**Background**

We are a start-up selling hyperspectral maps to farms and water agencies. We need our first technology demonstrator in orbit so that pilot users can work with real images. The product is a small free-flying hyperspectral imaging satellite. We expect to build two a year.

**Goals**

- Image 150 bands from 470 to 900 nm, at about 30 m a pixel from 550 km.
- Cover a strip at least 25 km wide and 100 km long in one scene, and send it down at 2.2 GHz within a 7-minute pass.
- Take commands and send telemetry at VHF and UHF.
- Turn at 1 degree a second about any axis, also after one actuator has failed.
- Collect at least 50 W in full sunlight, and carry a 30 W load through a 36-minute eclipse on no more than 25% of the battery.

**Constraints**

- Launcher interface: twelve M6 bolts on a 203.2 mm circle.
- Stowed envelope above that face: 550 x 550 x 450 mm. Mass: 18 kg at most.
- Launch load: 19 g along the launch axis, with a factor of 1.25.
- Working range: -20 to +50 °C, in vacuum. Materials near the optics must outgas little.
- Two independent breaks keep the craft unpowered until release. Anything that must deploy needs a back-up trigger.
- Ground charging and tests go through 25-way D-subminiature sockets with the body closed. The ground supply gives 28 V and 1 A.
- Parts and bought units should cost no more than €150,000 a craft, with no tooling paid for by this design alone.

The maker is a small spacecraft workshop with electronics assembly, a clean bench, machining, sheet work, composites and printing. Outside suppliers offer castings, mouldings, optics, springs, circuit boards and surface treatment.

# The design

**What the orbit and the launch ask**

At 550 km the ground passes at about 7 km/s, or 233 lines of 30 m a second. With narrow bands and a small lens, that leaves little light and too much data. If the craft pitches back while it images, the ground passes four times slower, and 58 lines a second are enough. In 70 s each band then records 58 x 70 x 30 m = 122 km.

The launch factor is 19 x 1.25 = 23.75 g. A 15 kg craft puts 15 x 233 = 3.5 kN through its launcher ring. I size the camera's seat for 620 N, and the equipment shelf for 400 N both down and sideways.

**Power: four leaves around a box**

Cells fixed to the walls need no hinges. But a wall holds about twelve 80 x 40 mm cells, or 14.4 W, and two walls at 45 degrees to the Sun give only 20 W. Two folding panels give 29 W. Four, all facing the same way, give 4 x 28.8 V x 0.5 A = 57.6 W. They open flat from the foot of the body, with their cells facing the ring side.

A 30 W load through eclipse takes 18 Wh. Four 18650 cells would lose 37% of their charge. Eight hold 8 x 3.6 x 3.4 = 98 Wh and lose 18%. They are commercial cells, which suits the price. PEEK spacers under their box let a 4 W heater keep them warm.

**A camera without a slit**

A grating spectrometer needs a slit, relay optics and their alignment. I put a graded filter in front of a two-dimensional sensor instead, so each row sees one band and the craft's motion builds the image. With 5.5 µm pixels, a 100 mm lens gives 5.5 µm x 550 km / 100 mm = 30 m.

A mirror telescope would suit a longer focus. Here three 30 mm lenses at f/5 do the work, in a turned barrel. A shim under the barrel's flange, 0.2 to 1.8 mm thick, sets the focus on a collimator.

The housing is milled 6061, black inside. Its cable ports are potted, and sintered breathers vent it without letting light in. A copper strap of 20 x 1.5 mm takes the sensor's 2 W to both sides; 1 W over 47 mm costs about 4 K. Titanium feet carry the camera and conduct far less heat than aluminium would.

**The body**

Castings would need patterns for two sets a year, so the body is milled from 6061 plate. The walls are 10 mm plates pocketed to a 2 mm skin with 2.5 mm ribs. The deck is 30 mm deep over a 2 mm floor. Four posts carry the deck on shoulders, so its screws don't take the launch load in shear alone. The launcher ring is turned from 7075.

The shelf stands on five 70 mm pillars with M4 studs. Sideways, 400 N puts 80 N on each: 80 x 70 / 2 = 2,800 N mm at a stud, which I don't want to leave to a small thread's preload. Four milled cleats therefore tie the shelf to the walls' hubs.

**Turning the craft**

I allow 0.5 kg m² for the open craft. One degree a second then needs 0.5 x 0.0175 = 9 mN m s. A steel flywheel of 46 mm has 5 x 10⁻⁵ kg m², which gives 31 mN m s at 6000 rpm. The motor's 2 mN m gets the craft up to speed in about 4 s.

Three wheels would leave an axis dead after one failure. A fourth leans equally to all three axes, and replaces any of them with 9 x 1.73 = 15.6 mN m s. Finished wheels are costly, so I build them from a frameless motor, two 685 bearings and machined parts. A spring between the outer rings gives about 15 N of preload whatever the temperature. Three torque rods unload the wheels. The brake resistors on the wheels' driver board would pass 150 °C if their chopper stuck closed, so a thermal fuse bonded to them opens their lead at 121 °C.

**Panels that open once**

Each panel is 1.6 mm glass laminate, stiffened by a bonded 7075 frame cut from 5 mm sheet. It turns on two 3 mm pins in acetal bushes. Two torsion springs give 0.15 N m stowed and 0.055 N m open. The wheels' torque asks under 0.1 mN m at the hinge, so the springs hold the panel on its stops without a latch. A heel 0.3 mm above the panel takes the knock of opening off the stop screws.

**Antennas that fit under the envelope**

The VHF and UHF antennas are steel measuring-tape blades of 555, 425, 192 and 192 mm, which cost next to nothing. Each swings 119.7 degrees on a spring giving about 13 to 49 N mm. Laid flat, the longest would reach 506 - 163 = 343 mm past the middle, where the envelope ends at 275. So it is folded back, and so is the 425 mm tape, to lie inside the stowed panels; each tip is tied over a hold-down.

**Release**

Bought pin pullers for eight moving parts would eat into the price. Polyethylene cord does the job, melted by a 12 ohm resistor at 5 V, about 2 W. Each hold-down has two resistors on separate lines, and either frees all that is tied there. I estimate 3 to 7 s from -20 °C.

Two separation switches each close a transistor in series in the plus lead. Battery, panels and ground supply all lie before them.

**Leads, assembly and service**

A Sun sensor and the ring are screwed under the base first. The wheels, battery and lower harness go on top, then the shelf with boards and radios. The side walls take their posts on the bench; the end walls close the box. Fittings, antennas and panels follow. The panels' leads cross the hinges in slack loops: 68 mm long, where stowing needs 58. A chafed lead could short the battery, so each wears a second fluoropolymer sleeve, 0.2 mm thick, wherever it can reach metal. The transmitter's 14 V outlet has a four-way socket, which the six-way plugs of the 5 V leads don't fit.

The deck is completed on the bench and lowered with no lead hanging from it. One 51-way connector is then mated through a window, and four release leads are plugged in at the hold-downs. For service the deck comes off the same way. The D-subminiature sockets allow charging and tests with the body closed.

**Check against the brief**

The changes asked for below aren't in the model that follows. The filter's holds up the release, unless the buyer accepts overlapping bands.

- Bands and pixel: 150 bands, 470 to 900 nm, 30 m straight down. The f/5 light cone is about 0.4 mm wide at the filter, over three bands, so neighbours overlap; their separation and the sharpness are to be tested. By that sum the 150 bands aren't separate: missed. The filter must sit closer to the pixels, which takes a sensor without its cover glass; the gap and the lens's new focus have to be worked out. Or will overlapping bands do for the buyer?
- Strip: 1,024 columns give 31 km, and each band records 122 km. The outer bands look up to 92 km apart on the ground, so each must record its own 70 s. The scene then lasts 70 + 92 / 1.74 = 123 s, in which the craft gains (7 - 1.74) x 123 = 647 km on its target. At either end it looks about 30 degrees aslant, and a pixel grows to about 35 x 40 m. The ground must be slowed less, or the buyer asked whether that will do. To be tested.
- Downlink: to be tested. 470 MB at 10 Mbit/s takes 6.3 minutes, if scenes pack to half their size.
- VHF and UHF: both fitted; the tapes' match is to be tested.
- Turning: met by the sums above, with any one wheel lost.
- Power: the cells give 57.6 W, and the charger's limit of 4 A passes it all, as 4 x 14.4 = 57.6 W. A limit of 3.4 A would pass only 49 W and just miss the 50 W. But 57.6 W is the cells' rating: hot cells give less, and the diode and charger take their share. The 50 W isn't shown until the panels' temperature and those losses are worked out. The 4 A can put 2 A into each battery cell, so cells are bought that may be charged at 2 A. Eclipse: 18% of the battery used, of 25% allowed. Met. An hour of Sun brings 57.6 Wh before losses, against 48 Wh an orbit at 30 W. If a tenth is lost, 52 Wh are left, so the balance is still thin. Long imaging away from the Sun must be paid for by switching loads off.
- Launcher: twelve 6.6 mm holes on 203.2 mm. Met.
- Envelope: 480 x 370 x 405 mm over plugs, screws and Sun sensors, within 550 x 550 x 450 mm. Met.
- Mass: estimated at 15 kg, against 18 kg. Met on paper; to be weighed.
- Launch load: to be tested, as is the stowed panels' estimated 125 Hz.
- Temperature and vacuum: to be tested. Potting, gap filler and screw compound are specified to outgas little; the filter's glue, the lens ring and the detector board still need their makers' figures.
- Breaks and back-up triggers: two series breaks and two resistors a hold-down. Met; release to be tested.
- Ground sockets and supply: the charger draws 0.9 A at most from the 1 A supply. Met.
- Price: not costed, so the €150,000 is open until parts and bought units are priced. Milling without tooling, tape antennas, resistors as release devices, commercial cells and home-built wheels serve it.

Some weak spots remain. The image sensor's pin grid and functions are assumed, and must be set from its maker's list before that board is ordered. The pin numbers of the readout logic and the battery protector also need checking. Once the brake resistors' thermal fuse has opened, the wheels may brake only slowly; that rate must be worked out and set in their driver board's program. Some blind holes have thin floors: the M4 foot thread in the readout tray leaves 11 - 10.3 = 0.7 mm, and must be made shorter or its sill thicker before release.

design.py (build123d, millimetres) builds the pieces and their assembly, and ends with product, the parts list, where each made piece names the folder of its shop programs. Part 1 of 4:

FILE: design.py
"""Hyperspectral nanosatellite: ribbed bus, four folding solar panels, four tape antennas, four reaction wheels, deck camera."""

from collections import defaultdict
from contextlib import contextmanager
from functools import cache, partial
from itertools import pairwise
from math import acos, atan2, cos, degrees, hypot, radians, sin, sqrt, tan

from build123d import *


# ---- Threads, ISO metric coarse; every screw is torqued and locked with low-outgassing compound, which only the wheels list as a join
PITCH = {2: 0.4, 2.5: 0.45, 3: 0.5, 4: 0.7, 5: 0.8}
CLEAR = {2: 2.4, 2.5: 2.9, 3: 3.4, 4: 4.5, 5: 5.5}
HEAD = {2: (3.8, 1.5), 2.5: (4.5, 2), 3: (5.5, 2.5), 4: (7, 3), 5: (8.5, 4)}  # ISO 4762: head, key
COUNTERBORE = {2: 4.4, 2.5: 5, 3: 6, 4: 8}
PLAY = 0.1  # between plates and posts
LEAD_IN = 0.3
EDGE_BREAK, CORNER_BREAK = 0.3, 0.5  # chamfer on open edges and radius on outside corners, where a piece is too large to tumble; drawn only on turned pieces
R_TINY, R_FINE, R_SMALL, R_MID, R_WIDE = 1.35, 2.2, 3.2, 4.2, 6.2  # inside corners, a little over cutters of 2.5, 4, 6, 8 and 12

# ---- Body; heights from the launcher's face
HALF = 150
Z_BASE, Z_FOOT, Z_FLOOR, Z_HUB, Z_TOP = 44, 58, 72, 154, 257
RING_R, RING_FLANGE, RING_NECK, RING_BORE = 115, 9.5, 95, 91
RING_LIP_R, RING_LIP = 75, 5
LAUNCHER_PCD, LAUNCHER_HOLE, RING_BOLTS = 203.2, 6.6, 12  # 8 inch separation system, 12 bolts
RING_SCREW_R = 83
POST, POST_IN, POST_REBATE = 14, 124, 3
POST_SHOULDER = 4  # the bar behind the walls stands on the base and carries the deck
POST_BEVEL, POST_BEVEL_Z, POST_TOP_BEVEL, POST_TOP_BEVEL_Z = 5, (96, 208), 3, 215
POST_SCREW = 7.5  # from the outer corner
BASE_FLOOR, BASE_BOSS, BASE_RIB, BASE_PORTS = 2.5, 10, 2.5, [(121, -97), (-121, 97)]
BASE_SUN = (5, 37)  # a Sun sensor inside the ring looks the way the solar cells do

# ---- Walls; t runs to the right seen from outside, h up from the hub
WALL_IN, WALL_T, WALL_SKIN, RIB = 139, 10, 2, 2.5
WALL_OUT, WALL_HALF, PLATE_HALF = WALL_IN + WALL_T, HALF - POST - PLAY, WALL_IN
HUB_D, HUB_BORE, BOSS_D, STUD_D = 17, 11, 9, 6.5
ROW_T, ROW_H, EDGE_T = (-118, -80, -40, 40, 80, 118), 88, 130
SIDE_EDGE_H, END_EDGE_H, END_STRIP = (-76, -38, 0, 38, 76), (-66, -22, 22, 66), 11
DIAGONAL = degrees(atan2(ROW_H, ROW_T[-1]))
TIE_STUDS = [(-23, ROW_H), (23, ROW_H)]
FRONT_STUDS, EARTH_STUD, FRONT_TAP = [(-55, -15), (-51, 56), (-33, 54), (14, 58), (28, 58)], (-28, -31), (-130, 11)
SIDE_PADS, PAD_D, PAD_H = [(48, 68), (-44, 68), (14, 62), (-14, 62), (105, 27), (105, -27), (-100, 27), (45, -73), (14, -72), (-14, -72)], 5, 1.5
VENTS, SIDE_VENTS, VENT_D = [(-62, 84), (-62, 98), (62, 84), (62, 98)], [(95, 40), (118, 40)], 2.2
PORT_D, PORT_SENSOR, PORT_SOCKET, PORT_COAX = 8, (-114, 46), (-108, -36), (117, 52)  # a plug passes before the split grommet goes in
PORT_PANEL, GROMMET = (-22, -74), (10, 6, 0.7)  # grommet: rim, bore, lip
FRONT_WINDOW, FRONT_PORT = (-111, 1, 11, 36), (96, 84, 12, 7)  # t, h, width, height
PATCH_AT, PATCH, PATCH_T, PATCH_PITCH, PATCH_PILLAR = (78, 20), 83, 2, 72, 18

# ---- Deck
DECK_T, DECK_FLOOR, DECK_RIB, DECK_LEDGE, DECK_PAD = 30, 2, 2.5, 9, 100
DECK_HALF, DECK_LEAD_IN = PLATE_HALF - PLAY, 1  # it slides down between the walls, whose screws then draw them in on it
DECK_STUDS, DECK_RIB_BOSS = [(-49, 65), (49, 3)], (60, -31)
DECK_RIBS = [((-42, -WALL_IN), (-42, WALL_IN)), ((60, -WALL_IN), (60, WALL_IN)), ((-42, 10), (WALL_IN, 10))]
PAD_HOLES, PAD_HOLE_D, PAD_TAPS = [(131, 109), (109, 109), (109, 131)], 8, [(120, 107), (107, 120), (131, 119), (119, 131), (136, 103), (103, 136)]
DECK_PORTS = {"camera": (81, 60), "front": (-105, 20), "rear": (105, -12), "back": (0, 110), "before the plug": (-8, -20), "behind the plug": (36, -17)}
DECK_PORT_D, TRAY_PORT_D, LINER_T = 14, 13, 0.3  # every cable hole without a grommet has a liner
NAV_AT, NAV_BOARD, NAV_PITCH, NAV_CAN = (92, -68), (78, 53), (66, 41), (50, 49)
NAV_PILLARS, NAV_RECEIVER_H, NAV_ANTENNA_H, NAV_DIMPLE, NAV_DIMPLE_PITCH = (12, 18), 16.5, 14, (2, 0.5), (44, 43)
MAG_AT, MAG, MAG_PITCH, MAG_H, MAG_DROP, MAG_JACKS = (9, -67), (54, 34), (44, 25), 7, 9, 26

# ---- D-subminiature sockets, shell size B, 25 ways (IEC 60807), and their brackets
DSUB_FLANGE, DSUB_PITCH, DSUB_FACE, DSUB_BACK, DSUB_WAY = (53, 12.5, 0.8), 47, (38.4, 7.9), (41.3, 10.7), (2.77, 2.84)
DSUB_CUTOUT = (42.5, 11.8)  # for front mounting: the rear shell passes with 0.4 a side at its largest
SOCKET_L, SOCKET_T, SOCKET_FOOT, SOCKET_FOOT_T, SOCKET_PITCH, SOCKET_SCREW = 60, 3, 13, 2, 44, 8
SCREW_LOCK = (5, 5, 4)  # female screw lock M3: across flats, height, stud
SOCKET_LOW, SOCKET_TALL, SOCKET_RIM = 13.5, 21, 8.5  # height of the socket's middle, and metal above it
SOCKET_AT, SOCKET_UPPER_H, SOCKET_LOWER_H = -128, 33, -36
DECK_SOCKET_FRONT, DECK_SOCKET_SIDE = (-76, 88), (41, -101)

# ---- The deck's connector, Micro-D with 51 ways (MIL-DTL-83513), of which 48 are used; its length lies along Y
MICRO_FLANGE, MICRO_PITCH, MICRO_BACK = (8.9, 36.4, 2.4), 30.86, (7.9, 26.7, 3.5)
MICRO_SHELL, MICRO_NOSE, JACK_POST = (7.5, 26.7, 4.7), (5.8, 25, 4.5), (3.2, 4.8, 5)  # jack post M2: across flats, height, stud
BRIDGE_AT, BRIDGE, BRIDGE_T, BRIDGE_PITCH, BRIDGE_CUTOUT, DECK_WINDOW = (13, -22), (16, 62), 2.5, 52, (8.5, 27.3), (16, 44)

# ---- Solar panels and their hinges; v is up from the pin, w outward
PANEL_W, PANEL_IN, PANEL_OUT, PANEL_T, Z_PANEL = 262, 151, 380, 1.6, 72
PANEL_NOTCH, PANEL_HOLE, PANEL_HOLE_D = (372, 8, 5), (124.5, 360), 3.4
PANEL_PLUG = (PORT_PANEL[0], 16)  # the mouth of a socket under the panel, which looks toward the wall
CELL, CELL_CROP, CELL_PITCH, CELL_GRID, CELL_FIRST = (80, 40, 0.3), 8, (87, 43), (3, 4), 60
CELL_TAB, CELL_TAB_PITCH = (6, 2.5), 40  # a cell's back is its plus pole, and two tabs at its cropped edge are its minus pole
CORD_D, LASHING_D, CORD_HOLE, CORD_PITCH = 0.5, 1, 1.5, 10  # braided polyethylene for a panel or a tape's tie, and for a pair of antennas
HINGE_T, PIN_R, PIN_V, PANEL_SWING = 72.5, 165, 11, 90
Z_PIN, HINGE_BACK = Z_PANEL + PIN_V, WALL_OUT - PIN_R
HINGE_W, HINGE_CHEEK, HINGE_PLATE, HINGE_TOP, HINGE_EYE = 18, 2, 3, 31, 5.5
HINGE_SCREWS = [(0, 25.5), (-16.5, 7)]
HINGE_WING, HINGE_SHELF, HINGE_RAIL, STOP_AT, STOP_L = (-23, 13), (-36, 3.5, -7), (45, 1.5), (-30, -11), 20
HEEL_GAP, HEEL_T = 0.3, 5  # a heel under the bracket takes a knock off the stop screw
PANEL_FRAME_T, SPAR, TOP_BAR = 5, (41, 46), (120, 6)  # under the panel: two spars, from and to; the top bar, its half length and width
GUSSET, GUSSET_WINDOW = [(37, 0), (108, 0), (108, 6), (85, 39)], (48, 64, 9, 31)  # a spar's root, behind the leaf, the heel and the stop screw
LEAF_W, LEAF_EYE, LEAF_FOOT, LEAF_SCREWS = 12, 4.5, (16, 1.5, 8, 29), (12, 21)
PIN_D, PIN_PLAY, ARBOR_D, ARBOR_L, DISC_D, DISC_T = 3, 0.04, 5.8, 20, 13, 2
BUSH_D, BUSH_L, BUSH_FLANGE = 5, 5, (8, 0.9)
HINGE_WIRE, HINGE_COIL_R, HINGE_PITCH, HINGE_TURNS, HINGE_PRELOAD = 1, 3.75, 1.2, 12, 50
HINGE_LEG, HINGE_DROOP, HINGE_COIL_AT = 15, 20, 12  # the spring's fixed leg lies in a hole through the bracket's shelf; the other droops onto the panel
HOLD_W, HOLD_FOOT, HOLD_FRAME, HOLD_PLATE, HOLD_FRONT, HOLD_BAR, HOLD_LIP = 26, -32, (14, 42), 3, 3.5, 2.5, 3
HOLD_BOW = 1.5  # the cord bows the panel's top bar in by this much, and so presses its corners on the antenna mounts with 17 N each
HOLD_REACH, HOLD_MID = PIN_R + PIN_V - WALL_OUT - HOLD_BOW, sum(HOLD_FRAME) / 2
HOLD_SCREWS, HOLD_SLOT, HOLD_WINDOW = [(t, v) for t in (-8, 8) for v in (-15, -26)], (7, 20), (21, 18)
BURN_BOARD, BURN_HOLES, BURN_SPACER = (25, 18), [(-7.5, 5.5), (7.5, -5.5)], (4, 1.5)
EYELET = (2.5, 4, 0.25)  # in the burn board's holes for the cords: shank, flange, wall
KNIFE, KNIFE_LEADS, KNIFE_AT = (1.8, 3.6), (0.5, 10.16), [(0, -1.6), (0, 1.6)]  # resistor 0204: its body, and its leads' wire and pitch
FOOT_H, FOOT_T, FOOT_REACH, FOOT_WING, FOOT_LIP, FOOT_SCREWS = 28, 3, 10, 27, 4, (11, 22)
SWITCH, SWITCH_PITCH, SWITCH_AT, SWITCH_LUGS, SWITCH_LUG_L = (20, 10, 6.4), 9.5, (16.5, 7), (-8, 0.8, 8), 3.5  # subminiature snap switch

# ---- Antenna mounts, from the post's outer top corner, and the antennas, from their pivots
SLEEVE_T, SLEEVE_L, SLEEVE_SCREWS = 2, 37, (-30, -25)
TAB, TAB_T, TAB_SCREW = 20, 10, -10
FORK_Z, FORK_BACK, FORK_GAP, FORK_OUT, FORK_CHEEK = (5, 45.5), (-20, -15), 19, 24.5, 3
FORK_NOSE, FORK_TOE, FORK_ROUND, FORK_HOLE = 25, 6.5, 10, (-6, 23, 10)
WALL_HOLE_Z, WALL_HOLE_D = 27, 9
BLOCK, BLOCK_OVAL = (PIN_R + PIN_V - HALF, 22), (-11, 24, 10, 17)
EAR, EAR_T, EAR_TOP, EAR_HOLE = 11, 9.5, 22, (13, 6)
LOCK_BLOCK, LOCK_BACK = (19.5, 40), (13, 37.5)  # threads for handling gear; red knobs blank them on the ground, and lock nothing
PIVOT_X, PIVOT_Z, PIVOT_L, PIVOT_SEAT = 13, 35, 26, 2.98  # the pin goes in through the outer cheek, where its end shows
PIVOT_Y = SLEEVE_T + FORK_GAP / 2
STOW_PIN, STOW_PIN_SEAT, STOW_PIN_OUT, STOW_PIN_GRIP = (2, 10), 1.98, 2.4, 7  # the stowed holder's stop, pressed in through the block's thread
LEAN, ANTENNA_SWING = 30, 119.7  # stowed, the tapes lie level, the longer just clear of the short one's tip
TAPE_T, TAPE_R, TAPE_ARC, TAPE_SEAT, TAPE_ROOT, TAPE_SCREWS = 0.15, 20, 54, 8.5, -49, (-38, -17)
TAPES = {"Long tape": 555, "Rear tape": 425, "Short tape": 192}
FOLDS = {"Long tape": (152, 64.3), "Rear tape": (87, 67.4)}  # stowed: the tip that lies back to the hold-down, and a third of the fold's angle
FOLD_STEP, TIE_T = 23, 13.5  # a third of the fold's arc, whose radius is the blade's own; the tip's tie, from the hold-down's middle
HOLDER_W, HOLDER_EAR, HOLDER_EYE, HOLDER_FOOT, HOLDER_TOP, HOLDER_HEEL, HOLDER_TOE = 18.6, 2.4, 7, -56, -10, -22, 19.5
CLAMP_BACK, CLAMP_SCREW_SEAT = 17.5, 12
EARTH_W, EARTH_T, EARTH_R, EARTH_TOE = 10, 0.3, 1, 15  # earth strip: width, thickness, bends, length along the heel
SPOOL_D, SPOOL_NECK, SPOOL_L, SPOOL_RIM = 15, 8, 13.6, 6
SPOOL_GROOVE, LASHING_SCREW = (14, 2, 4), (-1.8, -27.5)  # the lashing's groove: floor, from and to; its screw on the holder's back
ANTENNA_WIRE, ANTENNA_COIL_R, ANTENNA_PITCH, ANTENNA_TURNS, ANTENNA_PRELOAD = 0.8, 5, 0.9, 6, 45
LEG_HOLE, LEG_IN_HOLDER, LEG_IN_FORK = 1.2, 16, 32
SMA_L, SMA_PITCH, SMA_FLANGE, SMA_PIN = 9.5, 12.2, (16, 5.8, 1.65), (1.3, 13)  # two-hole flange socket (IEC 61169-15); its long pin is cut to length
SMA_THREAD, SMA_NUT, SMA_ELBOW, SMA_FERRULE = (6.35, 0.706, 4), (8, 7), (6, 15), (3.4, 12)  # right-angle plug

# ---- Sun sensors
SUN, SUN_FOOT, SUN_BASE, SUN_H, SUN_PITCH, SUN_NOTCH, SUN_ALONG = (50, 38), 5.5, 9, 19, 42, (8, 28), 110
SUN_BODY, SUN_LUG, SUN_CORNER, SUN_COVER_SCREWS = 38, (12, 21), 1.5, (44, 33)  # the base between its flanges; a lug's width at its foot and at the flange
SUN_SKIRT, SUN_SLIT = (35, 2.4, 7.5), (3, 5)  # the cover reaches down the base's long sides: length, thickness, depth; the slit in it
SUN_RECESS, SUN_WINDOW, SUN_APERTURE = (5, 1), (4.9, 0.5), 3.8
SUN_BOARD, SUN_ROOM, SUN_SCREWS, SUN_PLUG = (32, 1), (28, 21, 7), [(8, 13.5), (-8, -13.5)], (0, -3)

# ---- Camera; x runs back from the front face, along the optical axis
CAMERA_AT = (-52, 70, 325)
CAM_L, CAM_W, CAM_H, COVER_T = 96, 126, 122, 2
CAM_FRONT, CAM_REAR, CAM_FLOOR, CAM_ROOF, CAM_HATCH, CAM_WELL = 10, 9, 11, 11, (70, 102), (60, 96, 8)
COVER_SCREWS = [(x, z) for x in (23, 44, 65, 86) for z in (-54.5, 54)] + [(5.5, z) for z in (-45, -15, 15, 45)]
LID_SCREWS = [(x, y) for x in (5.5, 91.5) for y in (-40.5, -13.5, 13.5, 40.5)]
LID_SUNS, LID_PAD = [(51, -24), (51, 24)], (56, 70, 4)
BARREL_FRONT, BARREL_D, COLLAR_L, FLANGE_D, FLANGE_T, FLANGE_PCD, SET_SCREWS = -43, 68, 10, 86, 4, 77, (40, 160, 280)
COLLAR_LUG, COLLAR_LUG_HOLE, BARREL_PIP = (-23, 36), 31.5, (-19, 150)  # the lug's corner and the height of its thread; a pin hole's place and angle
BAFFLE_D, BAFFLE_L, BAFFLE_MOUTH = 65, 50, 61
BAFFLE_BORE, VANES, VANE_PITCH, VANE_T = 55, 6, 7, 1
BARREL_BORE, CELL_START, CELL_D, CELL_END, CELL_STOP, RETAINER_THREAD, RETAINER_L = 58, -20, 44, 26, 26, 36, 6  # lens cell
LENS_D, LENS_EDGE, LENS_TRACK, LENS_SPACER, IRIS = 30, 5, 112.6, 6, (16.5, 0.8)  # track: from the front lens's land to the focus, through filter and cover glass
# A triplet of 100 mm at f/5, corrected for the band that each row of the sensor sees: the blur stays within 5 um of radius from 470 to 900 nm.
# The rear lens's phosphate crown lengthens the focus with heat as the aluminium grows, which leaves 0.2 um a kelvin.
LENSES = {"Front lens": (35.4, 200, CELL_STOP), "Middle lens": (-88, 34.3, 20), "Rear lens": (73.5, -59.9, CELL_STOP)}  # both radii, and the polished diameter
LENS_RING, LENS_RING_ROOM = (26, 1.5), 1.2  # O-ring that presses the lenses
SHIM_T = 1  # under the barrel's flange; chosen from 0.2 to 1.8 and lapped on a collimator to put the focus on the pixels
CAM_EXIT, CAM_PORT_D, FLOOR_LEADS = 50, 10, [(2.5, 0), (-2.5, 0)]
BREATHER, BREATHERS = (8, 3.5, 5), [(54.5, 55.5), (132, 30)]  # M5: across flats, height, stud; one under the dark chamber and one under the tray
FRAME_L, FRAME_HOLES, FRAME_SEAM, FRAME_LEDGE = 26, (20, -7, -34), (2, 1.5), (8, -48)
FRAME_WEB, FRAME_ROOM, FRAME_SCREWS, APERTURE = 4, (110, 104, 2), (94, 72), (28, 22)
FILTER, FILTER_SEAT, FILTER_GAP, SENSOR = (34, 28, 1.5), 1, 0.7, (47, 38, 4)
SENSOR_GLASS, SENSOR_DIE = (38, 32, 0.7), 1.5  # the cover glass, and how far the pixels lie behind its face
SENSOR_PIN, SENSOR_PITCH, SENSOR_GRID, SENSOR_FIRST_ROW, SENSOR_HOLE = (0.3, 2.2), 1.27, (30, 4), 10.5, 0.5  # micro pin grid in two blocks; the first row in pitches from the middle
DETECTOR_BOARD, DETECTOR_PITCH, STRAP, STRAP_PITCH, FILLER = 76, 66, (102, 20, 1.5), 94, (40, 18, 0.5)
TRAY_L, TRAY_Y, TRAY_TOP, TRAY_WING_HOLES, TRAY_LIP = 18, (-98, 68), 63, (50, 28, 1), (3, -12)
TRAY_WING_HOLE = (2, 1.2)  # blind, to keep the light out
TRAY_FLOOR, TRAY_WALL, TRAY_SILL, TRAY_SCREWS, TRAY_BOSS, READOUT_AT = 2, 2.5, 11, (118, 80), 7, (-10, 5)
CAM_FOOT_H, CAM_FOOT_W, CAM_FOOT_PITCH, CAM_FOOT_THREAD = 7, 11, 16, 8.3
CAM_FEET = [(7, -57, -90), (109, -57, -90), (7, 56, 180), (133, 56, 0)]  # screw under the camera, and the way the foot points

# ---- Reaction wheels
WHEEL, WHEEL_EARS, WHEEL_BASE, WHEEL_H, WHEEL_PITCH, CAGE_PITCH = 50, 66, 5, 36, (58, 30), 41
CAGE_BORE, CAGE_ROOF, CAGE_WINDOW = 48, 2, 28
FLY_D, FLY_BORE, FLY_Z, FLY_WEB, FLY_SEAT = 46, 34, (12, 31), 4, 8
MAGNET_BORE, MAGNET_L, STATOR_D, STATOR_BORE, STATOR_L, COILS = 30, 10, 29, 15, 9, 15
BEARING, BEARING_Z, STATOR_SHOULDER, STATOR_Z = (5, 11, 5), (7.5, 20.5), 17, 12.5  # 685
BEARING_SEAT, BEARING_SLIDE = BEARING[1] - 0.01, BEARING[1] + 0.01  # N7 locates the lower bearing; the upper one slides in G6, down to -40 C
PRELOAD_WIRE, PRELOAD_D, PRELOAD_COILS, PRELOAD_FREE = 0.9, 10.7, 2.5, 14  # a spring of 2.4 N/mm parts the outer rings with 15 N, hot or cold
CAP_D, CAP_L, CAP_LIP, CAP_BORE, CAP_FLOAT = 17, 4.2, 0.5, 9.4, 0.5
HALL_BOARD, HALL_Z, HALL_PITCH = (47, 18, 1), 6, 38
ANGLE_W, ANGLE_H, ANGLE_T, ANGLE_FOOT, ANGLE_AXIS, ANGLE_SCREWS = 68, 64, 5, 30, 31, [(t, w) for t in (-26, 26) for w in (15, 24)]
SKEW = degrees(acos(1 / sqrt(3)))  # the spare wheel leans equally to all three axes
WEDGE_SLOPE, WEDGE_TOE, WEDGE_L, WEDGE_SCREWS = 52, 4, 52, [(-46, y) for y in (-26, 0, 26)]

# ---- Inside the bus
X_WHEEL, Y_WHEEL, Z_WHEEL, SKEW_WHEEL = (-70, -8), (-40, 70), (45, -20), (72, 72)
ROD_D, ROD_L, ROD_AXIS, ROD_SPAN, ROD_PITCH, ROD_CLAMP = 15, 80, 10, 36, 24, (34, 9, 20)
X_ROD, Y_ROD, Z_ROD, Z_ROD_MID = (28, 120), (112, 0), (-108, 68), 41
GYRO_AT, GYRO, GYRO_PITCH = (-11, -10), (39, 45, 22), (31, 38)
BATTERY_AT, BATTERY, BATTERY_ROOM, BATTERY_FLOOR, BATTERY_EARS = (0, -90), (184, 81), (170, 76, 22), 2, (200, 192, 66)
BATTERY_LID_PITCH, GUARD_BOARD, GUARD_PITCH, GUARD_BOSS = (177, 60), (80, 44), (70, 34), 4
BATTERY_SPACER = (8, 2)  # four PEEK spacers leave 0.1 W/K to the base, so the heater can keep the cells 40 K above it
HEATER, HEATER_LEAD = (166, 30), (80, 0)
CELL_LEADS, LEAD_FUSE = [(-66, -1), (-50, 1), (-30, -1), (30, 1), (60, -1)], (2.8, 7)  # where the leads leave the straps, from minus to plus
LI_D, LI_L, LI_PITCH, LI_COUNT, COMB_T, COMB_Y, COMB_SCREW, TAB_STRIP = 18.6, 65, 20, 8, 8, 22, 7.5, (8, 0.3)  # 18650 cells
SHELF_PILLAR, SHELF_T, SHELF_HALF, SHELF_PILLARS = 70, 5, 132, [(x, y) for x in (-112, 112) for y in (-112, 112)] + [(0, 24)]
Z_SHELF = Z_FLOOR + SHELF_PILLAR + SHELF_T
CLEAT, CLEAT_SCREWS = (30, 18, 12), [(-10, 13), (10, 13)]  # four cleats brace the shelf to the walls' hubs
SHELF_PORTS, SHELF_PORT_D = {"front": (-3, -40), "rear": (-3, 70)}, 26
BOARD, BOARD_T, BOARD_PITCH, STACK_STEP = (90, 96), 1.6, (80, 86), 16  # PC/104 outline
STACKS = {(-66, -58): ("Power board", "Release board"), (-62, 56): ("Wheel driver board", "Attitude board", "Computer board")}
RADIO, RADIO_PITCH, TRANSCEIVER_AT, TRANSMITTER_AT = (76, 50, 20), (84, 40), (66, -82), (66, -14)
TRACKER, TRACKER_AT, TRACKER_PITCH, TRACKER_BAFFLE = (60, 70, 70), (70, 88), (48, 78), (38, 50)

# ---- Sockets along the boards' edges, by the direction in which their leads leave
PLUG_PITCH, PLUG_INSET, PLUG_H, UPRIGHT_PLUG_H, COAX_PLUG_H = 17, 1.2, 2, 3.6, 1.8
PLUGS = {
    "Power board": (BOARD, {0: ["transmitter", "transceiver", "battery", "release"], 90: ["wheels", "attitude", "computer"], 180: ["switch 2", "panel 3", "panel 4", "umbilical"], 270: ["panel 1", "panel 2", "switch 1"]}),
    "Release board": (BOARD, {0: ["burn 1", "burn 2", "supply"], 90: ["burn 3", "burn 4"]}),
    "Wheel driver board": (BOARD, {0: ["X wheel", "Z wheel", "Y wheel", "skew wheel"], 270: ["supply"]}),
    "Attitude board": (BOARD, {0: ["gyro", "rod 2", "rod 1", "tracker"], 90: ["sun 7", "sun 1", "sun 2", "sun 5"], 180: ["rod 3", "sun 6"], 270: ["sun 3", "magnetometer", "supply", "sun 4"]}),
    "Computer board": (BOARD, {0: ["navigation", "test 2", "camera"], 90: ["test 3"], 180: ["test 5", "test 4"], 270: ["test 1", "test 6", "supply"]}),
    "Guard board": (GUARD_BOARD, {0: ["heater"], 90: ["odd cells", "pack"], 270: ["even cells"]}),
    "Readout board": (BOARD, {0: ["detector"], 270: ["transmitter", "computer"]}),
    "Receiver board": (NAV_BOARD, {180: ["computer"]}),
    "Magnetometer board": (MAG, {270: ["attitude"]}),
    "Hall board": ((HALL_BOARD[0] - 1, HALL_BOARD[0] - 1), {0: ["driver"]}),
}
BURN_PLUG, PATCH_FEED, NAV_FEED, STATOR_LEADS, DETECTOR_PLUG = (9, 3), (0, -6), (32, 0), (-12, 0), (-30, 21)
THIN, SIGNAL, COAX, DATA, SUPPLY = 1.2, 1.5, 1.8, 2, 2.5  # leads, over the fluoropolymer sleeve

X, Y, Z = Vector(1, 0, 0), Vector(0, 1, 0), Vector(0, 0, 1)


# ======================================================================== Patterns and features

def four(pitch, at=(0, 0)):
    """The corners of a rectangular hole pattern."""
    a, b = pitch if isinstance(pitch, tuple) else (pitch, pitch)
    return [(at[0] + i * a / 2, at[1] + j * b / 2) for i in (-1, 1) for j in (-1, 1)]


def turn(point, angle, about=(0, 0)):
    c, s = cos(radians(angle)), sin(radians(angle))
    return about[0] + c * point[0] - s * point[1], about[1] + s * point[0] + c * point[1]


def circle_of(count, r, first=0):
    return [turn((r, 0), first + k * 360 / count) for k in range(count)]


def level(points, z):
    return [(x, y, z) for x, y in points]


def aim(point, way):
    return Location(Plane(origin=point, z_dir=way))


def outline(*corners):
    """A flat shape through corners (x, y) or (x, y, radius)."""
    if sum(a[0] * b[1] - a[1] * b[0] for a, b in zip(corners, corners[1:] + corners[:1])) < 0:
        corners = corners[::-1]
    with BuildSketch() as shape:
        Polygon(*[c[:2] for c in corners], align=None)
        for c in corners:
            if len(c) == 3:
                fillet(shape.vertices().sort_by_distance((c[0], c[1], 0))[0], c[2])
    return shape.sketch


def span(x0, x1, y0, y1, r=0):
    return outline(*[(x, y, r) if r else (x, y) for x, y in ((x0, y0), (x1, y0), (x1, y1), (x0, y1))])


def touch(point, r, side):
    """Where a line from the point touches a circle about the origin."""
    return turn((r, 0), degrees(atan2(point[1], point[0]) + side * acos(r / hypot(*point))))


def turned(profile):
    """A round piece from its half section (r, z)."""
    with BuildPart() as piece:
        with BuildSketch(Plane.XZ):
            add(outline(*profile))
        revolve(axis=Axis.Z)
    return piece.part


def tube(outer, bore, z0, z1):
    return [(bore / 2, z0), (outer / 2, z0), (outer / 2, z1), (bore / 2, z1)]


def bore(profile, way, points):
    cutter = turned(profile)
    add([cutter.moved(aim(p, way)) for p in points], mode=Mode.SUBTRACT)


def drilled(d, depth, way, points):
    """Holes that open toward way, through or with a flat floor."""
    bore(tube(d, 0, -depth, 0), way, points)


def counterbored(size, sunk, depth, way, points):
    wide, slim = COUNTERBORE[size] / 2, CLEAR[size] / 2
    bore([(0, 0), (wide, 0), (wide, -sunk), (slim, -sunk), (slim, -depth), (0, -depth)], way, points)


def tapped(size, depth, way, points):
    """Blind threads, with the tap drill two pitches deeper."""
    core, end = (size - PITCH[size]) / 2, depth + 2 * PITCH[size]
    bore([(0, 0), (size / 2, 0), (size / 2, -depth), (core, -depth), (core, -end), (0, -end - core * tan(radians(20)))], way, points)


def webs(bosses, ribs, r):
    """Ties each boss to any rib or boss that stands nearer than a cutter can pass."""
    ties = []
    for at, d in bosses:
        for a, b, width in ribs + [(p, p, e) for p, e in bosses]:
            run, off = Vector(b) - Vector(a), Vector(at) - Vector(a)
            foot = Vector(a) + run * min(1, max(0, off.dot(run) / max(run.dot(run), 1e-9)))
            if 0 < (foot - Vector(at)).length - (d + width) / 2 < 2 * r + 0.1 and (a != b or at < a):
                ties.append((at, (foot.X, foot.Y), RIB))
    return ties


def pockets(field, r, ribs=(), bosses=(), pads=()):
    """What a cutter with corners of r clears of a field (x0, x1, y0, y1), round ribs (from, to, width), bosses (at, d) and pads (x0, x1, y0, y1, corner)."""
    edges = [(a, b, 0) for x0, x1, y0, y1, *_ in (field, *pads) for a, b in (((x0, y0), (x1, y0)), ((x1, y0), (x1, y1)), ((x1, y1), (x0, y1)), ((x0, y1), (x0, y0)))]
    with BuildSketch() as reach:
        add(span(field[0] + r, field[1] - r, field[2] + r, field[3] - r))
        for a, b, width in [*ribs, *webs(list(bosses), [*ribs, *edges], r)]:
            SlotCenterPoint(((a[0] + b[0]) / 2, (a[1] + b[1]) / 2), b, width + 2 * r, mode=Mode.SUBTRACT)
        for at, d in bosses:
            with Locations(at):
                Circle(d / 2 + r, mode=Mode.SUBTRACT)
        for x0, x1, y0, y1, corner in pads:
            add(span(x0 - r, x1 + r, y0 - r, y1 + r, corner + r), mode=Mode.SUBTRACT)
    with BuildSketch() as cleared:
        for face in reach.faces():
            if face.area > r * r:
                add(Face(face.outer_wire().offset_2d(r), [island.offset_2d(-r) for island in face.inner_wires()]))
    return cleared.sketch


def notched_square(half, shoulder=POST_SHOULDER):
    """A plate's outline, with its corners cut out for the posts."""
    x, y = POST_IN - 2 * PLAY, POST_IN + shoulder - 2 * PLAY
    return outline(*[(i * p[0], j * p[1], *p[2:]) for i, j in ((1, 1), (-1, 1), (-1, -1), (1, -1)) for p in ((half, y), (x, y, R_MID), (x, half))[::i * j]])


def rim_screws(z, half=PLATE_HALF):
    """Mouths of the threads that the walls' rows of screws go into, wall by wall."""
    return [(Vector(*turn((0, -1), a)), level([turn((t, -half), a) for t in ROW_T], z)) for a in (0, 90, 180, 270)]


def rim_bosses():
    return [(turn((t, -PLATE_HALF), a), turn((t, 5 - PLATE_HALF), a), BOSS_D) for a in (0, 90, 180, 270) for t in ROW_T]


def corner_pads(inner, corner):
    return [(*sorted((i * inner, i * (HALF + 10))), *sorted((j * inner, j * (HALF + 10))), corner) for i in (-1, 1) for j in (-1, 1)]


def bare_board(shape, holes, d=3.2, thickness=BOARD_T):
    with BuildPart() as piece:
        extrude(shape, thickness)
        drilled(d, thickness, Z, level(holes, thickness))
    return piece.part


def centred(size, r=2):
    return span(-size[0] / 2, size[0] / 2, -size[1] / 2, size[1] / 2, r)


def plug(board, name):
    """The mouth of a socket at a board's edge, and the direction in which it looks."""
    size, edges = PLUGS[board]
    angle, names = next(edge for edge in edges.items() if name in edge[1])
    return turn((size[angle // 90 % 2] / 2 - PLUG_INSET, (names.index(name) - (len(names) - 1) / 2) * PLUG_PITCH), angle), angle


def torsion_spring(wire, r, pitch, sweep_angle, lead_in, lead_out):
    """A right-hand coil about Z that starts at +X, between two straight legs."""
    with BuildPart() as piece:
        with BuildLine() as path:
            coil = Helix(pitch, pitch * sweep_angle / 360, r)
        with BuildSketch(Plane(coil @ 0, z_dir=Y)):
            Circle(wire / 2)
        sweep(path=path.line, is_frenet=True)
        for end, length in ((0, -lead_in), (1, lead_out)):
            with BuildSketch(Plane(coil @ end, z_dir=turn((0, 1), end * sweep_angle))):
                Circle(wire / 2)
            extrude(amount=length)
    return piece.part


# ======================================================================== Structure

RING_OUTSIDE = [(RING_R, 0.5), (RING_R, RING_FLANGE - 0.5), (RING_R - 0.5, RING_FLANGE), (RING_NECK + 1, RING_FLANGE), (RING_NECK, RING_FLANGE + 1),
                (RING_NECK, Z_BASE - 0.5), (RING_NECK - 0.5, Z_BASE)]
RING_INSIDE = [(RING_BORE + 0.5, 0), (RING_BORE, 0.5), (RING_BORE, Z_BASE - RING_LIP - 1), (RING_BORE - 1, Z_BASE - RING_LIP),
               (RING_LIP_R + EDGE_BREAK, Z_BASE - RING_LIP), (RING_LIP_R, Z_BASE - RING_LIP + EDGE_BREAK), (RING_LIP_R, Z_BASE - EDGE_BREAK), (RING_LIP_R + EDGE_BREAK, Z_BASE)]
RING_SCREWS = circle_of(RING_BOLTS, RING_SCREW_R, 180 / RING_BOLTS)


def make_separation_ring():
    with BuildPart() as piece:
        add(turned([(RING_R - 0.5, 0)] + RING_OUTSIDE + RING_INSIDE[::-1]))
        drilled(LAUNCHER_HOLE, RING_FLANGE, -Z, level(circle_of(RING_BOLTS, LAUNCHER_PCD / 2), 0))
        drilled(CLEAR[5], RING_LIP, Z, level(RING_SCREWS, Z_BASE))
    return piece.part


ANGLES = ((X_WHEEL, -90), (Y_WHEEL, 180), (Z_ROD, -90))  # where the three angle brackets stand, and how they are turned
ROD_SCREWS = four((ROD_SPAN, ROD_PITCH))
FLOOR_M3 = ([turn(p, a, at) for at, a in ANGLES for p in ANGLE_SCREWS] + four(WHEEL_PITCH, Z_WHEEL) + [turn(p, 45, SKEW_WHEEL) for p in WEDGE_SCREWS]
            + [turn(p, a, at) for at, a in ((X_ROD, 0), (Y_ROD, 90)) for p in ROD_SCREWS] + four(GYRO_PITCH, GYRO_AT) + four(BATTERY_EARS[1:], BATTERY_AT))
SUN_MOUNT = [(s * SUN_PITCH / 2, 0) for s in (-1, 1)]
BASE_SUN_SCREWS, BASE_SUN_PORT = [turn(p, 180, BASE_SUN) for p in SUN_MOUNT], turn(SUN_PLUG, 180, BASE_SUN)


def make_base_plate():
    """Flat on top for the equipment; ribbed below, with a boss under every thread."""
    thick, field = Z_FLOOR - Z_BASE, (BASE_RIB - PLATE_HALF, PLATE_HALF - BASE_RIB) * 2
    ribs = [(a, b, BASE_RIB) for a, b in zip(RING_SCREWS, RING_SCREWS[1:] + RING_SCREWS[:1])]
    ribs += [(p, (p[0] * 1.75, p[1] * 1.75), BASE_RIB) for p in RING_SCREWS] + [(RING_SCREWS[k], RING_SCREWS[k + 6], BASE_RIB) for k in (1, 4)]
    lands, corners = [(p, 13) for p in RING_SCREWS + BASE_SUN_SCREWS], corner_pads(POST_IN - 3, R_MID)
    with BuildPart() as piece:
        extrude(notched_square(PLATE_HALF), thick)
        extrude(pockets(field, R_MID, ribs, lands, corners), thick - BASE_BOSS, mode=Mode.SUBTRACT)
        under = [(p, 8) for p in FLOOR_M3] + [(p, 10) for p in SHELF_PILLARS]
        extrude(Pos(0, 0, thick - BASE_BOSS) * pockets(field, R_MID, ribs + rim_bosses(), lands + under, corners), BASE_BOSS - BASE_FLOOR, mode=Mode.SUBTRACT)
        tapped(5, 13, -Z, level(RING_SCREWS, 0))
        tapped(3, 7, -Z, level(BASE_SUN_SCREWS, 0))
        tapped(3, 7, Z, level(FLOOR_M3, thick))
        tapped(4, 7, Z, level(SHELF_PILLARS, thick))
        drilled(PORT_D, BASE_BOSS, Z, level(BASE_PORTS + [BASE_SUN_PORT], thick))
        for way, points in rim_screws(Z_HUB - ROW_H - Z_BASE):
            tapped(3, 6, way, points)
    return piece.part


def post(switch_holes):
    """The post of the corner at +X +Y: a rail outside, and a bar behind the two walls with a shoulder at each end."""
    length, wall, inner = Z_TOP - Z_FOOT, WALL_IN - HALF, POST_IN - HALF
    step, ledge, across = inner + POST_REBATE, inner + POST_SHOULDER, Plane(origin=(0, 0, 0), x_dir=(1, 1, 0), z_dir=(1, -1, 0))
    with BuildPart() as piece:
        extrude(outline((0, 0), (-POST, 0), (-POST, wall), (inner, wall), (inner, ledge + POST_REBATE), (step, ledge + POST_REBATE), (step, inner), (wall, inner), (wall, -POST), (0, -POST)), length)
        for z0, z1 in ((Z_FOOT, Z_FLOOR), (Z_TOP - DECK_T, Z_TOP)):
            with BuildSketch(Plane.XY.offset(z0 - Z_FOOT)):
                add(span(inner, 0, inner, ledge))
            extrude(amount=z1 - z0, mode=Mode.SUBTRACT)
        for bevel, (z0, z1) in ((POST_BEVEL, POST_BEVEL_Z), (POST_TOP_BEVEL, (POST_TOP_BEVEL_Z - 2, Z_TOP + 10))):
            with BuildSketch(across):
                add(span(-bevel / sqrt(2), 12, z0 - Z_FOOT, z1 - Z_FOOT, R_WIDE))
            extrude(amount=6, both=True, mode=Mode.SUBTRACT)
        tapped(3, 6, Y, [(EDGE_T - HALF, wall, Z_HUB + h - Z_FOOT) for h in SIDE_EDGE_H])
        tapped(3, 6, X, [(wall, EDGE_T - HALF, Z_HUB + h - Z_FOOT) for h in END_EDGE_H])
        tapped(3, 7, X, [(0, -POST_SCREW, length + SLEEVE_SCREWS[0])])
        tapped(3, 7, Y, [(-POST_SCREW, 0, z) for z in (length + SLEEVE_SCREWS[1], *switch_holes)])
        tapped(3, 7, Z, [(TAB_SCREW, TAB_SCREW, length)])
    return piece.part


def mirrored(shape, plane=Plane.XZ):
    with BuildPart() as piece:
        add(shape)
        mirror(about=plane, mode=Mode.REPLACE)
    return piece.part


@cache
def make_post():
    return post(())


def make_switch_post():
    return mirrored(post(FOOT_SCREWS))


def hinge_screws(hand):
    return [[(t + hand * dt, Z_PIN + v - Z_HUB) for dt, v in HINGE_SCREWS] for t in (-HINGE_T, HINGE_T)]


def wall_screws(edge):
    return [(t, h) for t in ROW_T for h in (-ROW_H, ROW_H)] + [(t, h) for t in (-EDGE_T, EDGE_T) for h in edge]


SUN_AT = turn((SUN_ALONG, 0), 180 - DIAGONAL)
HOLD_H = Z_TOP - Z_HUB


PORTS = {"Side wall": [PORT_SENSOR, PORT_SOCKET, PORT_COAX, PORT_PANEL], "Front wall": [PATCH_AT, PORT_PANEL], "Rear wall": [PORT_SENSOR, PORT_SOCKET, PORT_PANEL]}


def wall(edge, strip, hand, sockets, studs, ports, pads=(), windows=(), rimmed=(), vents=()):
    """A skin with an upright and two diagonal ribs that meet in a hub, and a boss for every screw."""
    top, foot = Z_TOP - Z_HUB, Z_FOOT - Z_HUB
    sun = [turn((SUN_ALONG + s * SUN_PITCH / 2, 0), 180 - DIAGONAL) for s in (-1, 1)]
    socket = [(SOCKET_AT, h + s * SOCKET_PITCH / 2) for h in sockets for s in (-1, 1)]
    ribs = [((0, foot), (0, top), RIB)] + [((-ROW_T[-1], -s * ROW_H), (ROW_T[-1], s * ROW_H), RIB) for s in (-1, 1)] + [(a, b, BOSS_D) for a, b in hinge_screws(hand)]
    bosses = [((0, 0), HUB_D)] + [(p, BOSS_D) for p in wall_screws(edge) + sun] + [(p, STUD_D) for p in socket + TIE_STUDS + studs]
    rims = [(t - width / 2 - RIB, t + width / 2 + RIB, h - height / 2 - RIB, h + height / 2 + RIB, R_SMALL) for t, h, width, height in rimmed]
    with BuildPart() as piece:
        extrude(span(-WALL_HALF, WALL_HALF, foot, top), WALL_T)
        with BuildSketch(Plane.XY.offset(WALL_SKIN)):
            add(pockets((strip - WALL_HALF, WALL_HALF - strip, foot + RIB, top + 20), R_SMALL, ribs, bosses, [(-HOLD_W / 2, HOLD_W / 2, HOLD_H + HOLD_FOOT, top + 30, 1), *rims]))
            Circle(HUB_BORE / 2)
        extrude(amount=WALL_T, mode=Mode.SUBTRACT)
        if pads:
            with BuildSketch(), Locations(*pads):
                Circle(PAD_D / 2)
            extrude(amount=WALL_SKIN + PAD_H)
            drilled(2, WALL_T, Z, level(pads, WALL_T))
        counterbored(3, 3, WALL_T, Z, level(wall_screws(edge), WALL_T))
        drilled(3, WALL_T, Z, level(sun + socket + TIE_STUDS + studs + sum(hinge_screws(hand), []) + [(t, HOLD_H + v) for t, v in HOLD_SCREWS], WALL_T))
        drilled(CLEAR[4], WALL_SKIN, Z, [(0, 0, WALL_SKIN)])
        drilled(VENT_D, WALL_SKIN, Z, level([*VENTS, *vents], WALL_SKIN))
        drilled(PORT_D, WALL_SKIN, Z, level(ports, WALL_SKIN))
        for t, h, width, height in [*windows, *rimmed]:
            with BuildSketch(), Locations((t, h)):
                Circle(width / 2) if width == height else RectangleRounded(width, height, R_SMALL)
            extrude(amount=WALL_T, mode=Mode.SUBTRACT)
    return piece.part


def make_side_wall():
    return wall(SIDE_EDGE_H, RIB, 1, (SOCKET_UPPER_H, SOCKET_LOWER_H), [], PORTS["Side wall"], pads=SIDE_PADS, vents=SIDE_VENTS)


def make_front_wall():
    return wall(END_EDGE_H, END_STRIP, -1, (SOCKET_LOWER_H,), FRONT_STUDS + [EARTH_STUD, FRONT_TAP] + four(PATCH_PITCH, PATCH_AT), PORTS["Front wall"], windows=[FRONT_PORT], rimmed=[FRONT_WINDOW])


def make_rear_wall():
    eye = (TRACKER_AT[1], Z_SHELF + TRACKER[2] / 2 - Z_HUB, TRACKER_BAFFLE[1], TRACKER_BAFFLE[1])  # star tracker's window
    return wall(END_EDGE_H, END_STRIP, -1, (SOCKET_UPPER_H, SOCKET_LOWER_H), [], PORTS["Rear wall"], windows=[eye])


CAM_FOOT_SCREWS = [turn((CAM_FOOT_PITCH, 0), a, (CAMERA_AT[0] + x, CAMERA_AT[1] + y)) for x, y, a in CAM_FEET]
DECK_SOCKET_SCREWS = [turn((s * SOCKET_PITCH / 2, 0), a, at) for at, a in ((DECK_SOCKET_FRONT, 90), (DECK_SOCKET_SIDE, 0)) for s in (-1, 1)]
DECK_M3, DECK_LOW_M3 = DECK_SOCKET_SCREWS + four(NAV_PITCH, NAV_AT) + [DECK_RIB_BOSS], four(MAG_PITCH, MAG_AT) + DECK_STUDS

def make_deck():
    """An open tray: rim, ribs, drilled corner pads, and bosses for what stands on it."""
    field, corners = (DECK_RIB - DECK_HALF, DECK_HALF - DECK_RIB) * 2, corner_pads(DECK_PAD, 8)
    ribs = [(a, b, DECK_RIB) for a, b in DECK_RIBS]
    tall = [(p, 11) for p in CAM_FOOT_SCREWS] + [(p, 8) for p in DECK_M3]
    ribs += [(p, (CAMERA_AT[0] + x, CAMERA_AT[1] + y), 11) for p, (x, y, _) in zip(CAM_FOOT_SCREWS, CAM_FEET)]
    every = lambda points: [(i * x, j * y) for x, y in points for i in (-1, 1) for j in (-1, 1)]
    with BuildPart() as piece:
        extrude(notched_square(DECK_HALF), DECK_T)
        chamfer(piece.faces().sort_by(Axis.Z)[0].edges(), DECK_LEAD_IN)
        with BuildSketch(Plane.XY.offset(DECK_T - DECK_LEDGE)):
            add(pockets(field, R_MID, ribs, tall, corners))
        extrude(amount=DECK_LEDGE, mode=Mode.SUBTRACT)
        with BuildSketch(Plane.XY.offset(DECK_FLOOR)):
            add(pockets(field, R_MID, ribs + rim_bosses(), tall + [(p, 7) for p in DECK_LOW_M3], corners))
        extrude(amount=DECK_T - DECK_LEDGE - DECK_FLOOR, mode=Mode.SUBTRACT)
        drilled(PAD_HOLE_D, DECK_T, Z, level(every(PAD_HOLES), DECK_T))
        tapped(2.5, 5, Z, level(every(PAD_TAPS), DECK_T))
        tapped(3, 7, Z, level(DECK_M3, DECK_T))
        tapped(4, 10, Z, level(CAM_FOOT_SCREWS, DECK_T))
        tapped(3, 7, Z, level(DECK_LOW_M3, DECK_T - MAG_DROP))
        drilled(DECK_PORT_D, DECK_FLOOR, Z, level(DECK_PORTS.values(), DECK_FLOOR))
        with BuildSketch(), Locations(BRIDGE_AT):
            RectangleRounded(*DECK_WINDOW, R_MID)
        extrude(amount=DECK_FLOOR, mode=Mode.SUBTRACT)
        for way, points in rim_screws(Z_HUB + ROW_H - Z_TOP + DECK_T, DECK_HALF):
            tapped(3, 6, way, points)
    return piece.part


SHELF_M3 = ([p for at in STACKS for p in four(BOARD_PITCH, at)] + four(RADIO_PITCH, TRANSCEIVER_AT) + four(RADIO_PITCH, TRANSMITTER_AT) + four(TRACKER_PITCH, TRACKER_AT)
            + [turn((t, w - WALL_IN), a) for t, w in CLEAT_SCREWS for a in (0, 90, 180, 270)])
BRIDGE_SCREWS, JACK_SCREWS = ([(0, s * pitch / 2) for s in (-1, 1)] for pitch in (BRIDGE_PITCH, MICRO_PITCH))
BRIDGE_PILLARS = [turn(p, 0, BRIDGE_AT) for p in BRIDGE_SCREWS]


def make_shelf():
    with BuildPart() as piece:
        with BuildSketch():
            add(notched_square(SHELF_HALF, 0))
            for at, size in [(at, (66, 84)) for at in STACKS] + [(TRANSCEIVER_AT, (60, 36)), (TRANSMITTER_AT, (60, 36)), (TRACKER_AT, (46, 56))]:
                with Locations(at):
                    RectangleRounded(*size, 8, mode=Mode.SUBTRACT)
            with Locations(*SHELF_PORTS.values()):
                Circle(SHELF_PORT_D / 2, mode=Mode.SUBTRACT)
            with Locations((Z_ROD[0] - ROD_AXIS, Z_ROD[1])):
                Circle(ROD_D / 2 + 2, mode=Mode.SUBTRACT)
        extrude(amount=SHELF_T)
        drilled(CLEAR[4], SHELF_T, Z, level(SHELF_PILLARS, SHELF_T))
        drilled(3, SHELF_T, Z, level(SHELF_M3, SHELF_T))
        drilled(4, SHELF_T, Z, level(BRIDGE_PILLARS, SHELF_T))
    return piece.part


def make_socket_bridge():
    """On two pillars, it holds the harness's socket under a window in the deck."""
    with BuildPart() as piece:
        with BuildSketch():
            RectangleRounded(*BRIDGE, 3)
            RectangleRounded(*BRIDGE_CUTOUT, 1, mode=Mode.SUBTRACT)
        extrude(amount=BRIDGE_T)
        drilled(CLEAR[4], BRIDGE_T, Z, level(BRIDGE_SCREWS, BRIDGE_T))
        drilled(2, BRIDGE_T, Z, level(JACK_SCREWS, BRIDGE_T))
    return piece.part


def make_shelf_cleat():
    """Its -Y face lies against a wall, behind the hub."""
    width, depth, height = CLEAT
    with BuildPart() as piece:
        extrude(span(-width / 2, width / 2, 0, depth, 2), height)
        counterbored(3, 3, height, Z, level(CLEAT_SCREWS, height))
        tapped(4, 10, -Y, [(0, 0, Z_HUB - Z_SHELF)])
    return piece.part


def make_foot_bracket():
    """Carries a separation switch; it lies on the post's -Y face, from the outer corner."""
    wing, end = FOOT_REACH - FOOT_T, -FOOT_WING
    with BuildPart() as piece:
        extrude(outline((1 - POST, 0), (1 - POST, -FOOT_T), (wing, -FOOT_T, R_SMALL), (wing, end), (FOOT_REACH + FOOT_LIP, end), (FOOT_REACH + FOOT_LIP, end + FOOT_T),
                        (FOOT_REACH, end + FOOT_T, R_SMALL), (FOOT_REACH, 0)), FOOT_H)
        drilled(CLEAR[3], FOOT_T, Y, [(-POST_SCREW, 0, z) for z in FOOT_SCREWS])
        drilled(2, FOOT_T + 1, -X, [(wing, -SWITCH_AT[0] + s * SWITCH_PITCH / 2, SWITCH_AT[1]) for s in (-1, 1)])
    return piece.part


def d_shape(width, height, r):
    """Its ends lean by 10 degrees; the width is taken over the rounded corners."""
    long = width / 2 - r + r / tan(radians(40))
    short = long - height * tan(radians(10))
    return outline((-short, -height / 2, r), (short, -height / 2, r), (long, height / 2, r), (-long, height / 2, r))


def socket_bracket(height):
    """An angle; its foot's screws lie on the X axis, its upright toward -Y."""
    back, face = -SOCKET_SCREW, SOCKET_T - SOCKET_SCREW
    with BuildPart() as piece:
        with BuildSketch(Plane.YZ):
            add(outline((back, 0), (back + SOCKET_FOOT, 0), (back + SOCKET_FOOT, SOCKET_FOOT_T), (face, SOCKET_FOOT_T), (face, height + SOCKET_RIM), (back, height + SOCKET_RIM)))
        extrude(amount=SOCKET_L / 2, both=True)
        with BuildSketch(Plane.XZ), Locations((0, height)):
            RectangleRounded(*DSUB_CUTOUT, R_FINE)
        extrude(amount=SOCKET_SCREW, mode=Mode.SUBTRACT)
        drilled(3, SOCKET_T, -Y, [(s * DSUB_PITCH / 2, back, height) for s in (-1, 1)])
        drilled(CLEAR[3], SOCKET_FOOT_T, -Z, [(s * SOCKET_PITCH / 2, 0, 0) for s in (-1, 1)])
    return piece.part


def make_socket_bracket():
    return socket_bracket(SOCKET_LOW)


def make_tall_socket_bracket():
    return socket_bracket(SOCKET_TALL)


# ======================================================================== Solar panels

PANEL_L = PANEL_OUT - PANEL_IN
LEAF_HOLES = [(t, PIN_R + w - PANEL_IN) for t in (-HINGE_T, HINGE_T) for w in LEAF_SCREWS]
CORD_Y = PIN_R + Z_TOP + HOLD_MID - Z_PIN - PANEL_IN
CORD_HOLES = [(0, CORD_Y + s * CORD_PITCH / 2) for s in (-1, 1)]
CORNER_HOLES = [(s * PANEL_HOLE[0], PANEL_HOLE[1] - PANEL_IN) for s in (-1, 1)]
CELL_SPOTS = [((i - (CELL_GRID[0] - 1) / 2) * CELL_PITCH[0], CELL_FIRST + j * CELL_PITCH[1]) for j in range(CELL_GRID[1]) for i in range(CELL_GRID[0])]


def make_solar_panel():
    """Glass laminate; the cells lie on its +Z face, which looks down when it is open."""
    r, width, depth = PANEL_NOTCH
    with BuildSketch() as shape:
        add(span(-PANEL_W / 2, PANEL_W / 2, 0, PANEL_L))
        with Locations((-PANEL_W / 2, r - PANEL_IN), (PANEL_W / 2, r - PANEL_IN)):
            RectangleRounded(2 * depth, width, 2, mode=Mode.SUBTRACT)
        for holes, d in ((CORNER_HOLES, PANEL_HOLE_D), (CORD_HOLES, CORD_HOLE)):
            with Locations(*holes):
                Circle(d / 2, mode=Mode.SUBTRACT)
    return bare_board(shape.sketch, LEAF_HOLES, 2.7, PANEL_T)


def make_solar_cell():
    x, y = CELL[0] / 2, CELL[1] / 2
    with BuildPart() as piece:
        extrude(outline((-x, -y), (x, -y), (x, y - CELL_CROP), (x - CELL_CROP, y), (CELL_CROP - x, y), (-x, y - CELL_CROP)), CELL[2])
        with BuildSketch(), Locations((0, y + CELL_TAB[1] / 2)), GridLocations(CELL_TAB_PITCH, 0, 2, 1):
            Rectangle(*CELL_TAB)
        extrude(amount=CELL[2])
    return piece.part


def make_panel_frame():
    """Bonded under the panel, between the cells. Stowed, the panel's first mode is 125 Hz and launch bends it by 0.5; opening, the gussets take the knock of the stops."""
    (inner, outer), (end, width), knee = SPAR, TOP_BAR, GUSSET[-1][1]
    low, top = CORD_Y - width / 2, CORD_Y + width / 2
    with BuildPart() as piece:
        with BuildSketch():
            add(outline(*GUSSET, (outer, knee, 2), (outer, low, 2), (end, low), (end, top), (0, top), (0, low), (inner, low, 2), (inner, knee)))
            add(span(*GUSSET_WINDOW, 3), mode=Mode.SUBTRACT)
            mirror(about=Plane.YZ)
        extrude(amount=PANEL_FRAME_T)
        drilled(CLEAR[2.5], PANEL_FRAME_T, Z, level(LEAF_HOLES, PANEL_FRAME_T))
    return piece.part


ACROSS = Plane(origin=(0, 0, 0), x_dir=(0, 0, 1), z_dir=(-1, 0, 0))  # sketches in (w, v), looking along the pin
HINGE_SWEEP = 360 * HINGE_TURNS - HINGE_DROOP


def hinge_leg_at(hand):
    """Both hands take the same spring, so its fixed leg lies next to the cheek on one, and at the coil's far end on the other."""
    return -HINGE_COIL_AT - (hand < 0) * HINGE_PITCH * HINGE_SWEEP / 360


def hinge_bracket(hand):
    """The fixed half, about its pin: two cheeks on a plate, to one side a wing and a shelf for the stop screw and the spring, and to the other a rail."""
    half, face, (rail, rail_t) = HINGE_W / 2, HINGE_BACK + HINGE_PLATE, HINGE_RAIL
    (wing, wing_top), (shelf, shelf_top, shelf_face), peak = HINGE_WING, HINGE_SHELF, (face + 1, HINGE_TOP)
    with BuildPart() as piece:
        with BuildSketch(ACROSS):
            add(outline((HINGE_BACK, -HINGE_EYE), (0, -HINGE_EYE), (0, 0), touch(peak, HINGE_EYE, -1), peak, (HINGE_BACK, HINGE_TOP)))
            Circle(HINGE_EYE)
        extrude(amount=half, both=True)
        with BuildSketch(Plane.XY.offset(HINGE_BACK)):
            add(outline((0, -HINGE_EYE), (shelf, -HINGE_EYE), (shelf, shelf_top), (wing, shelf_top, R_SMALL), (wing, wing_top, R_SMALL), (-half, wing_top, R_SMALL), (-half, HINGE_TOP), (0, HINGE_TOP)))
        extrude(amount=HINGE_PLATE)
        with BuildSketch(Plane.XY.offset(HINGE_BACK)):
            add(outline((0, -HINGE_EYE), (shelf, -HINGE_EYE), (shelf, shelf_top), (-half, shelf_top, R_SMALL), (-half, wing_top), (0, wing_top)))
            add(outline((0, -HINGE_EYE), (half, -HINGE_EYE), (half, shelf_top - rail_t, R_SMALL), (rail, shelf_top - rail_t), (rail, shelf_top), (half, shelf_top, R_SMALL), (half, wing_top), (0, wing_top)))
        extrude(amount=shelf_face - HINGE_BACK)
        with BuildSketch(Plane.XY.offset(HINGE_BACK)):
            add(outline((half, 0), (half, HEEL_GAP - PIN_V), (-half, HEEL_GAP - PIN_V), (-half, -HINGE_EYE, R_SMALL), (-HINGE_W, -HINGE_EYE), (-HINGE_W, 0)))
        extrude(amount=HEEL_T)
        with BuildSketch(Plane.XY.offset(face)):
            Rectangle(HINGE_W - 2 * HINGE_CHEEK, 3 * HINGE_TOP)
        extrude(amount=HINGE_TOP, mode=Mode.SUBTRACT)
        drilled(PIN_D, HINGE_W, X, [(half, 0, 0)])
        drilled(CLEAR[3], HINGE_PLATE, Z, level(HINGE_SCREWS, face))
        drilled(3, shelf_top + HINGE_EYE, Y, [(STOP_AT[0], shelf_top, STOP_AT[1])])
        drilled(LEG_HOLE, shelf_face - HINGE_BACK, Z, [(hinge_leg_at(hand), (LEG_HOLE - HINGE_WIRE) / 2 - HINGE_COIL_R, shelf_face)])
    return piece.part


def make_hinge_bracket():
    return hinge_bracket(1)


def make_left_hinge_bracket():
    return mirrored(hinge_bracket(-1), Plane.YZ)


def make_hinge_leaf():
    """The moving half: an eye, a hollowed crank and a foot on the panel."""
    width, thick, heel, toe = LEAF_FOOT
    with BuildPart() as piece:
        with BuildSketch(ACROSS):
            add(outline((0, LEAF_EYE), (11, LEAF_EYE, 4), (18, -3, R_FINE), (toe - 4, -3, 2), (toe - 4, thick - PIN_V, R_FINE), (toe, thick - PIN_V), (toe, -PIN_V), (heel, -PIN_V), (heel, -LEAF_EYE, R_FINE), (0, -LEAF_EYE)))
            Circle(LEAF_EYE)
        extrude(amount=LEAF_W / 2, both=True)
        with BuildSketch(ACROSS):
            add(span(heel, toe, -PIN_V, thick - PIN_V))
        extrude(amount=width / 2, both=True)
        with BuildSketch(Plane.XZ.offset(2)):
            add(span(1.5 - LEAF_W / 2, LEAF_W / 2 - 1.5, 6, 15, R_FINE))
        extrude(amount=-PIN_V, mode=Mode.SUBTRACT)
        drilled(BUSH_D, LEAF_W, X, [(LEAF_W / 2, 0, 0)])
        tapped(2.5, 5, -Y, [(0, -PIN_V, w) for w in LEAF_SCREWS])
    return piece.part


PIN_R_RUN, PIN_GROOVE = (PIN_D - PIN_PLAY) / 2, DISC_T + HINGE_W + PLAY
CLIP = (2.3, 6, 0.6)  # DIN 6799: groove, outside, thickness
PIN_END = PIN_GROOVE + 2.5
PIN_OUTSIDE = [(PIN_R_RUN - 0.3, PIN_END), (PIN_R_RUN, PIN_END - 0.3), (PIN_R_RUN, 0), (ARBOR_D / 2, 0), (ARBOR_D / 2, -ARBOR_L), (4.5, -ARBOR_L), (4.5, -ARBOR_L - 1.5)]


def make_hinge_pin():
    """Head, arbor for the spring, and the journal with its clip groove."""
    with BuildPart() as piece:
        add(turned([(0, PIN_END)] + PIN_OUTSIDE + [(0, PIN_OUTSIDE[-1][1])]))
        add(turned(tube(2 * PIN_D, CLIP[0], PIN_GROOVE, PIN_GROOVE + CLIP[2] + PLAY)), mode=Mode.SUBTRACT)
    return piece.part


def make_spring_disc():
    return turned(tube(DISC_D, PIN_D + PLAY, 0, DISC_T))
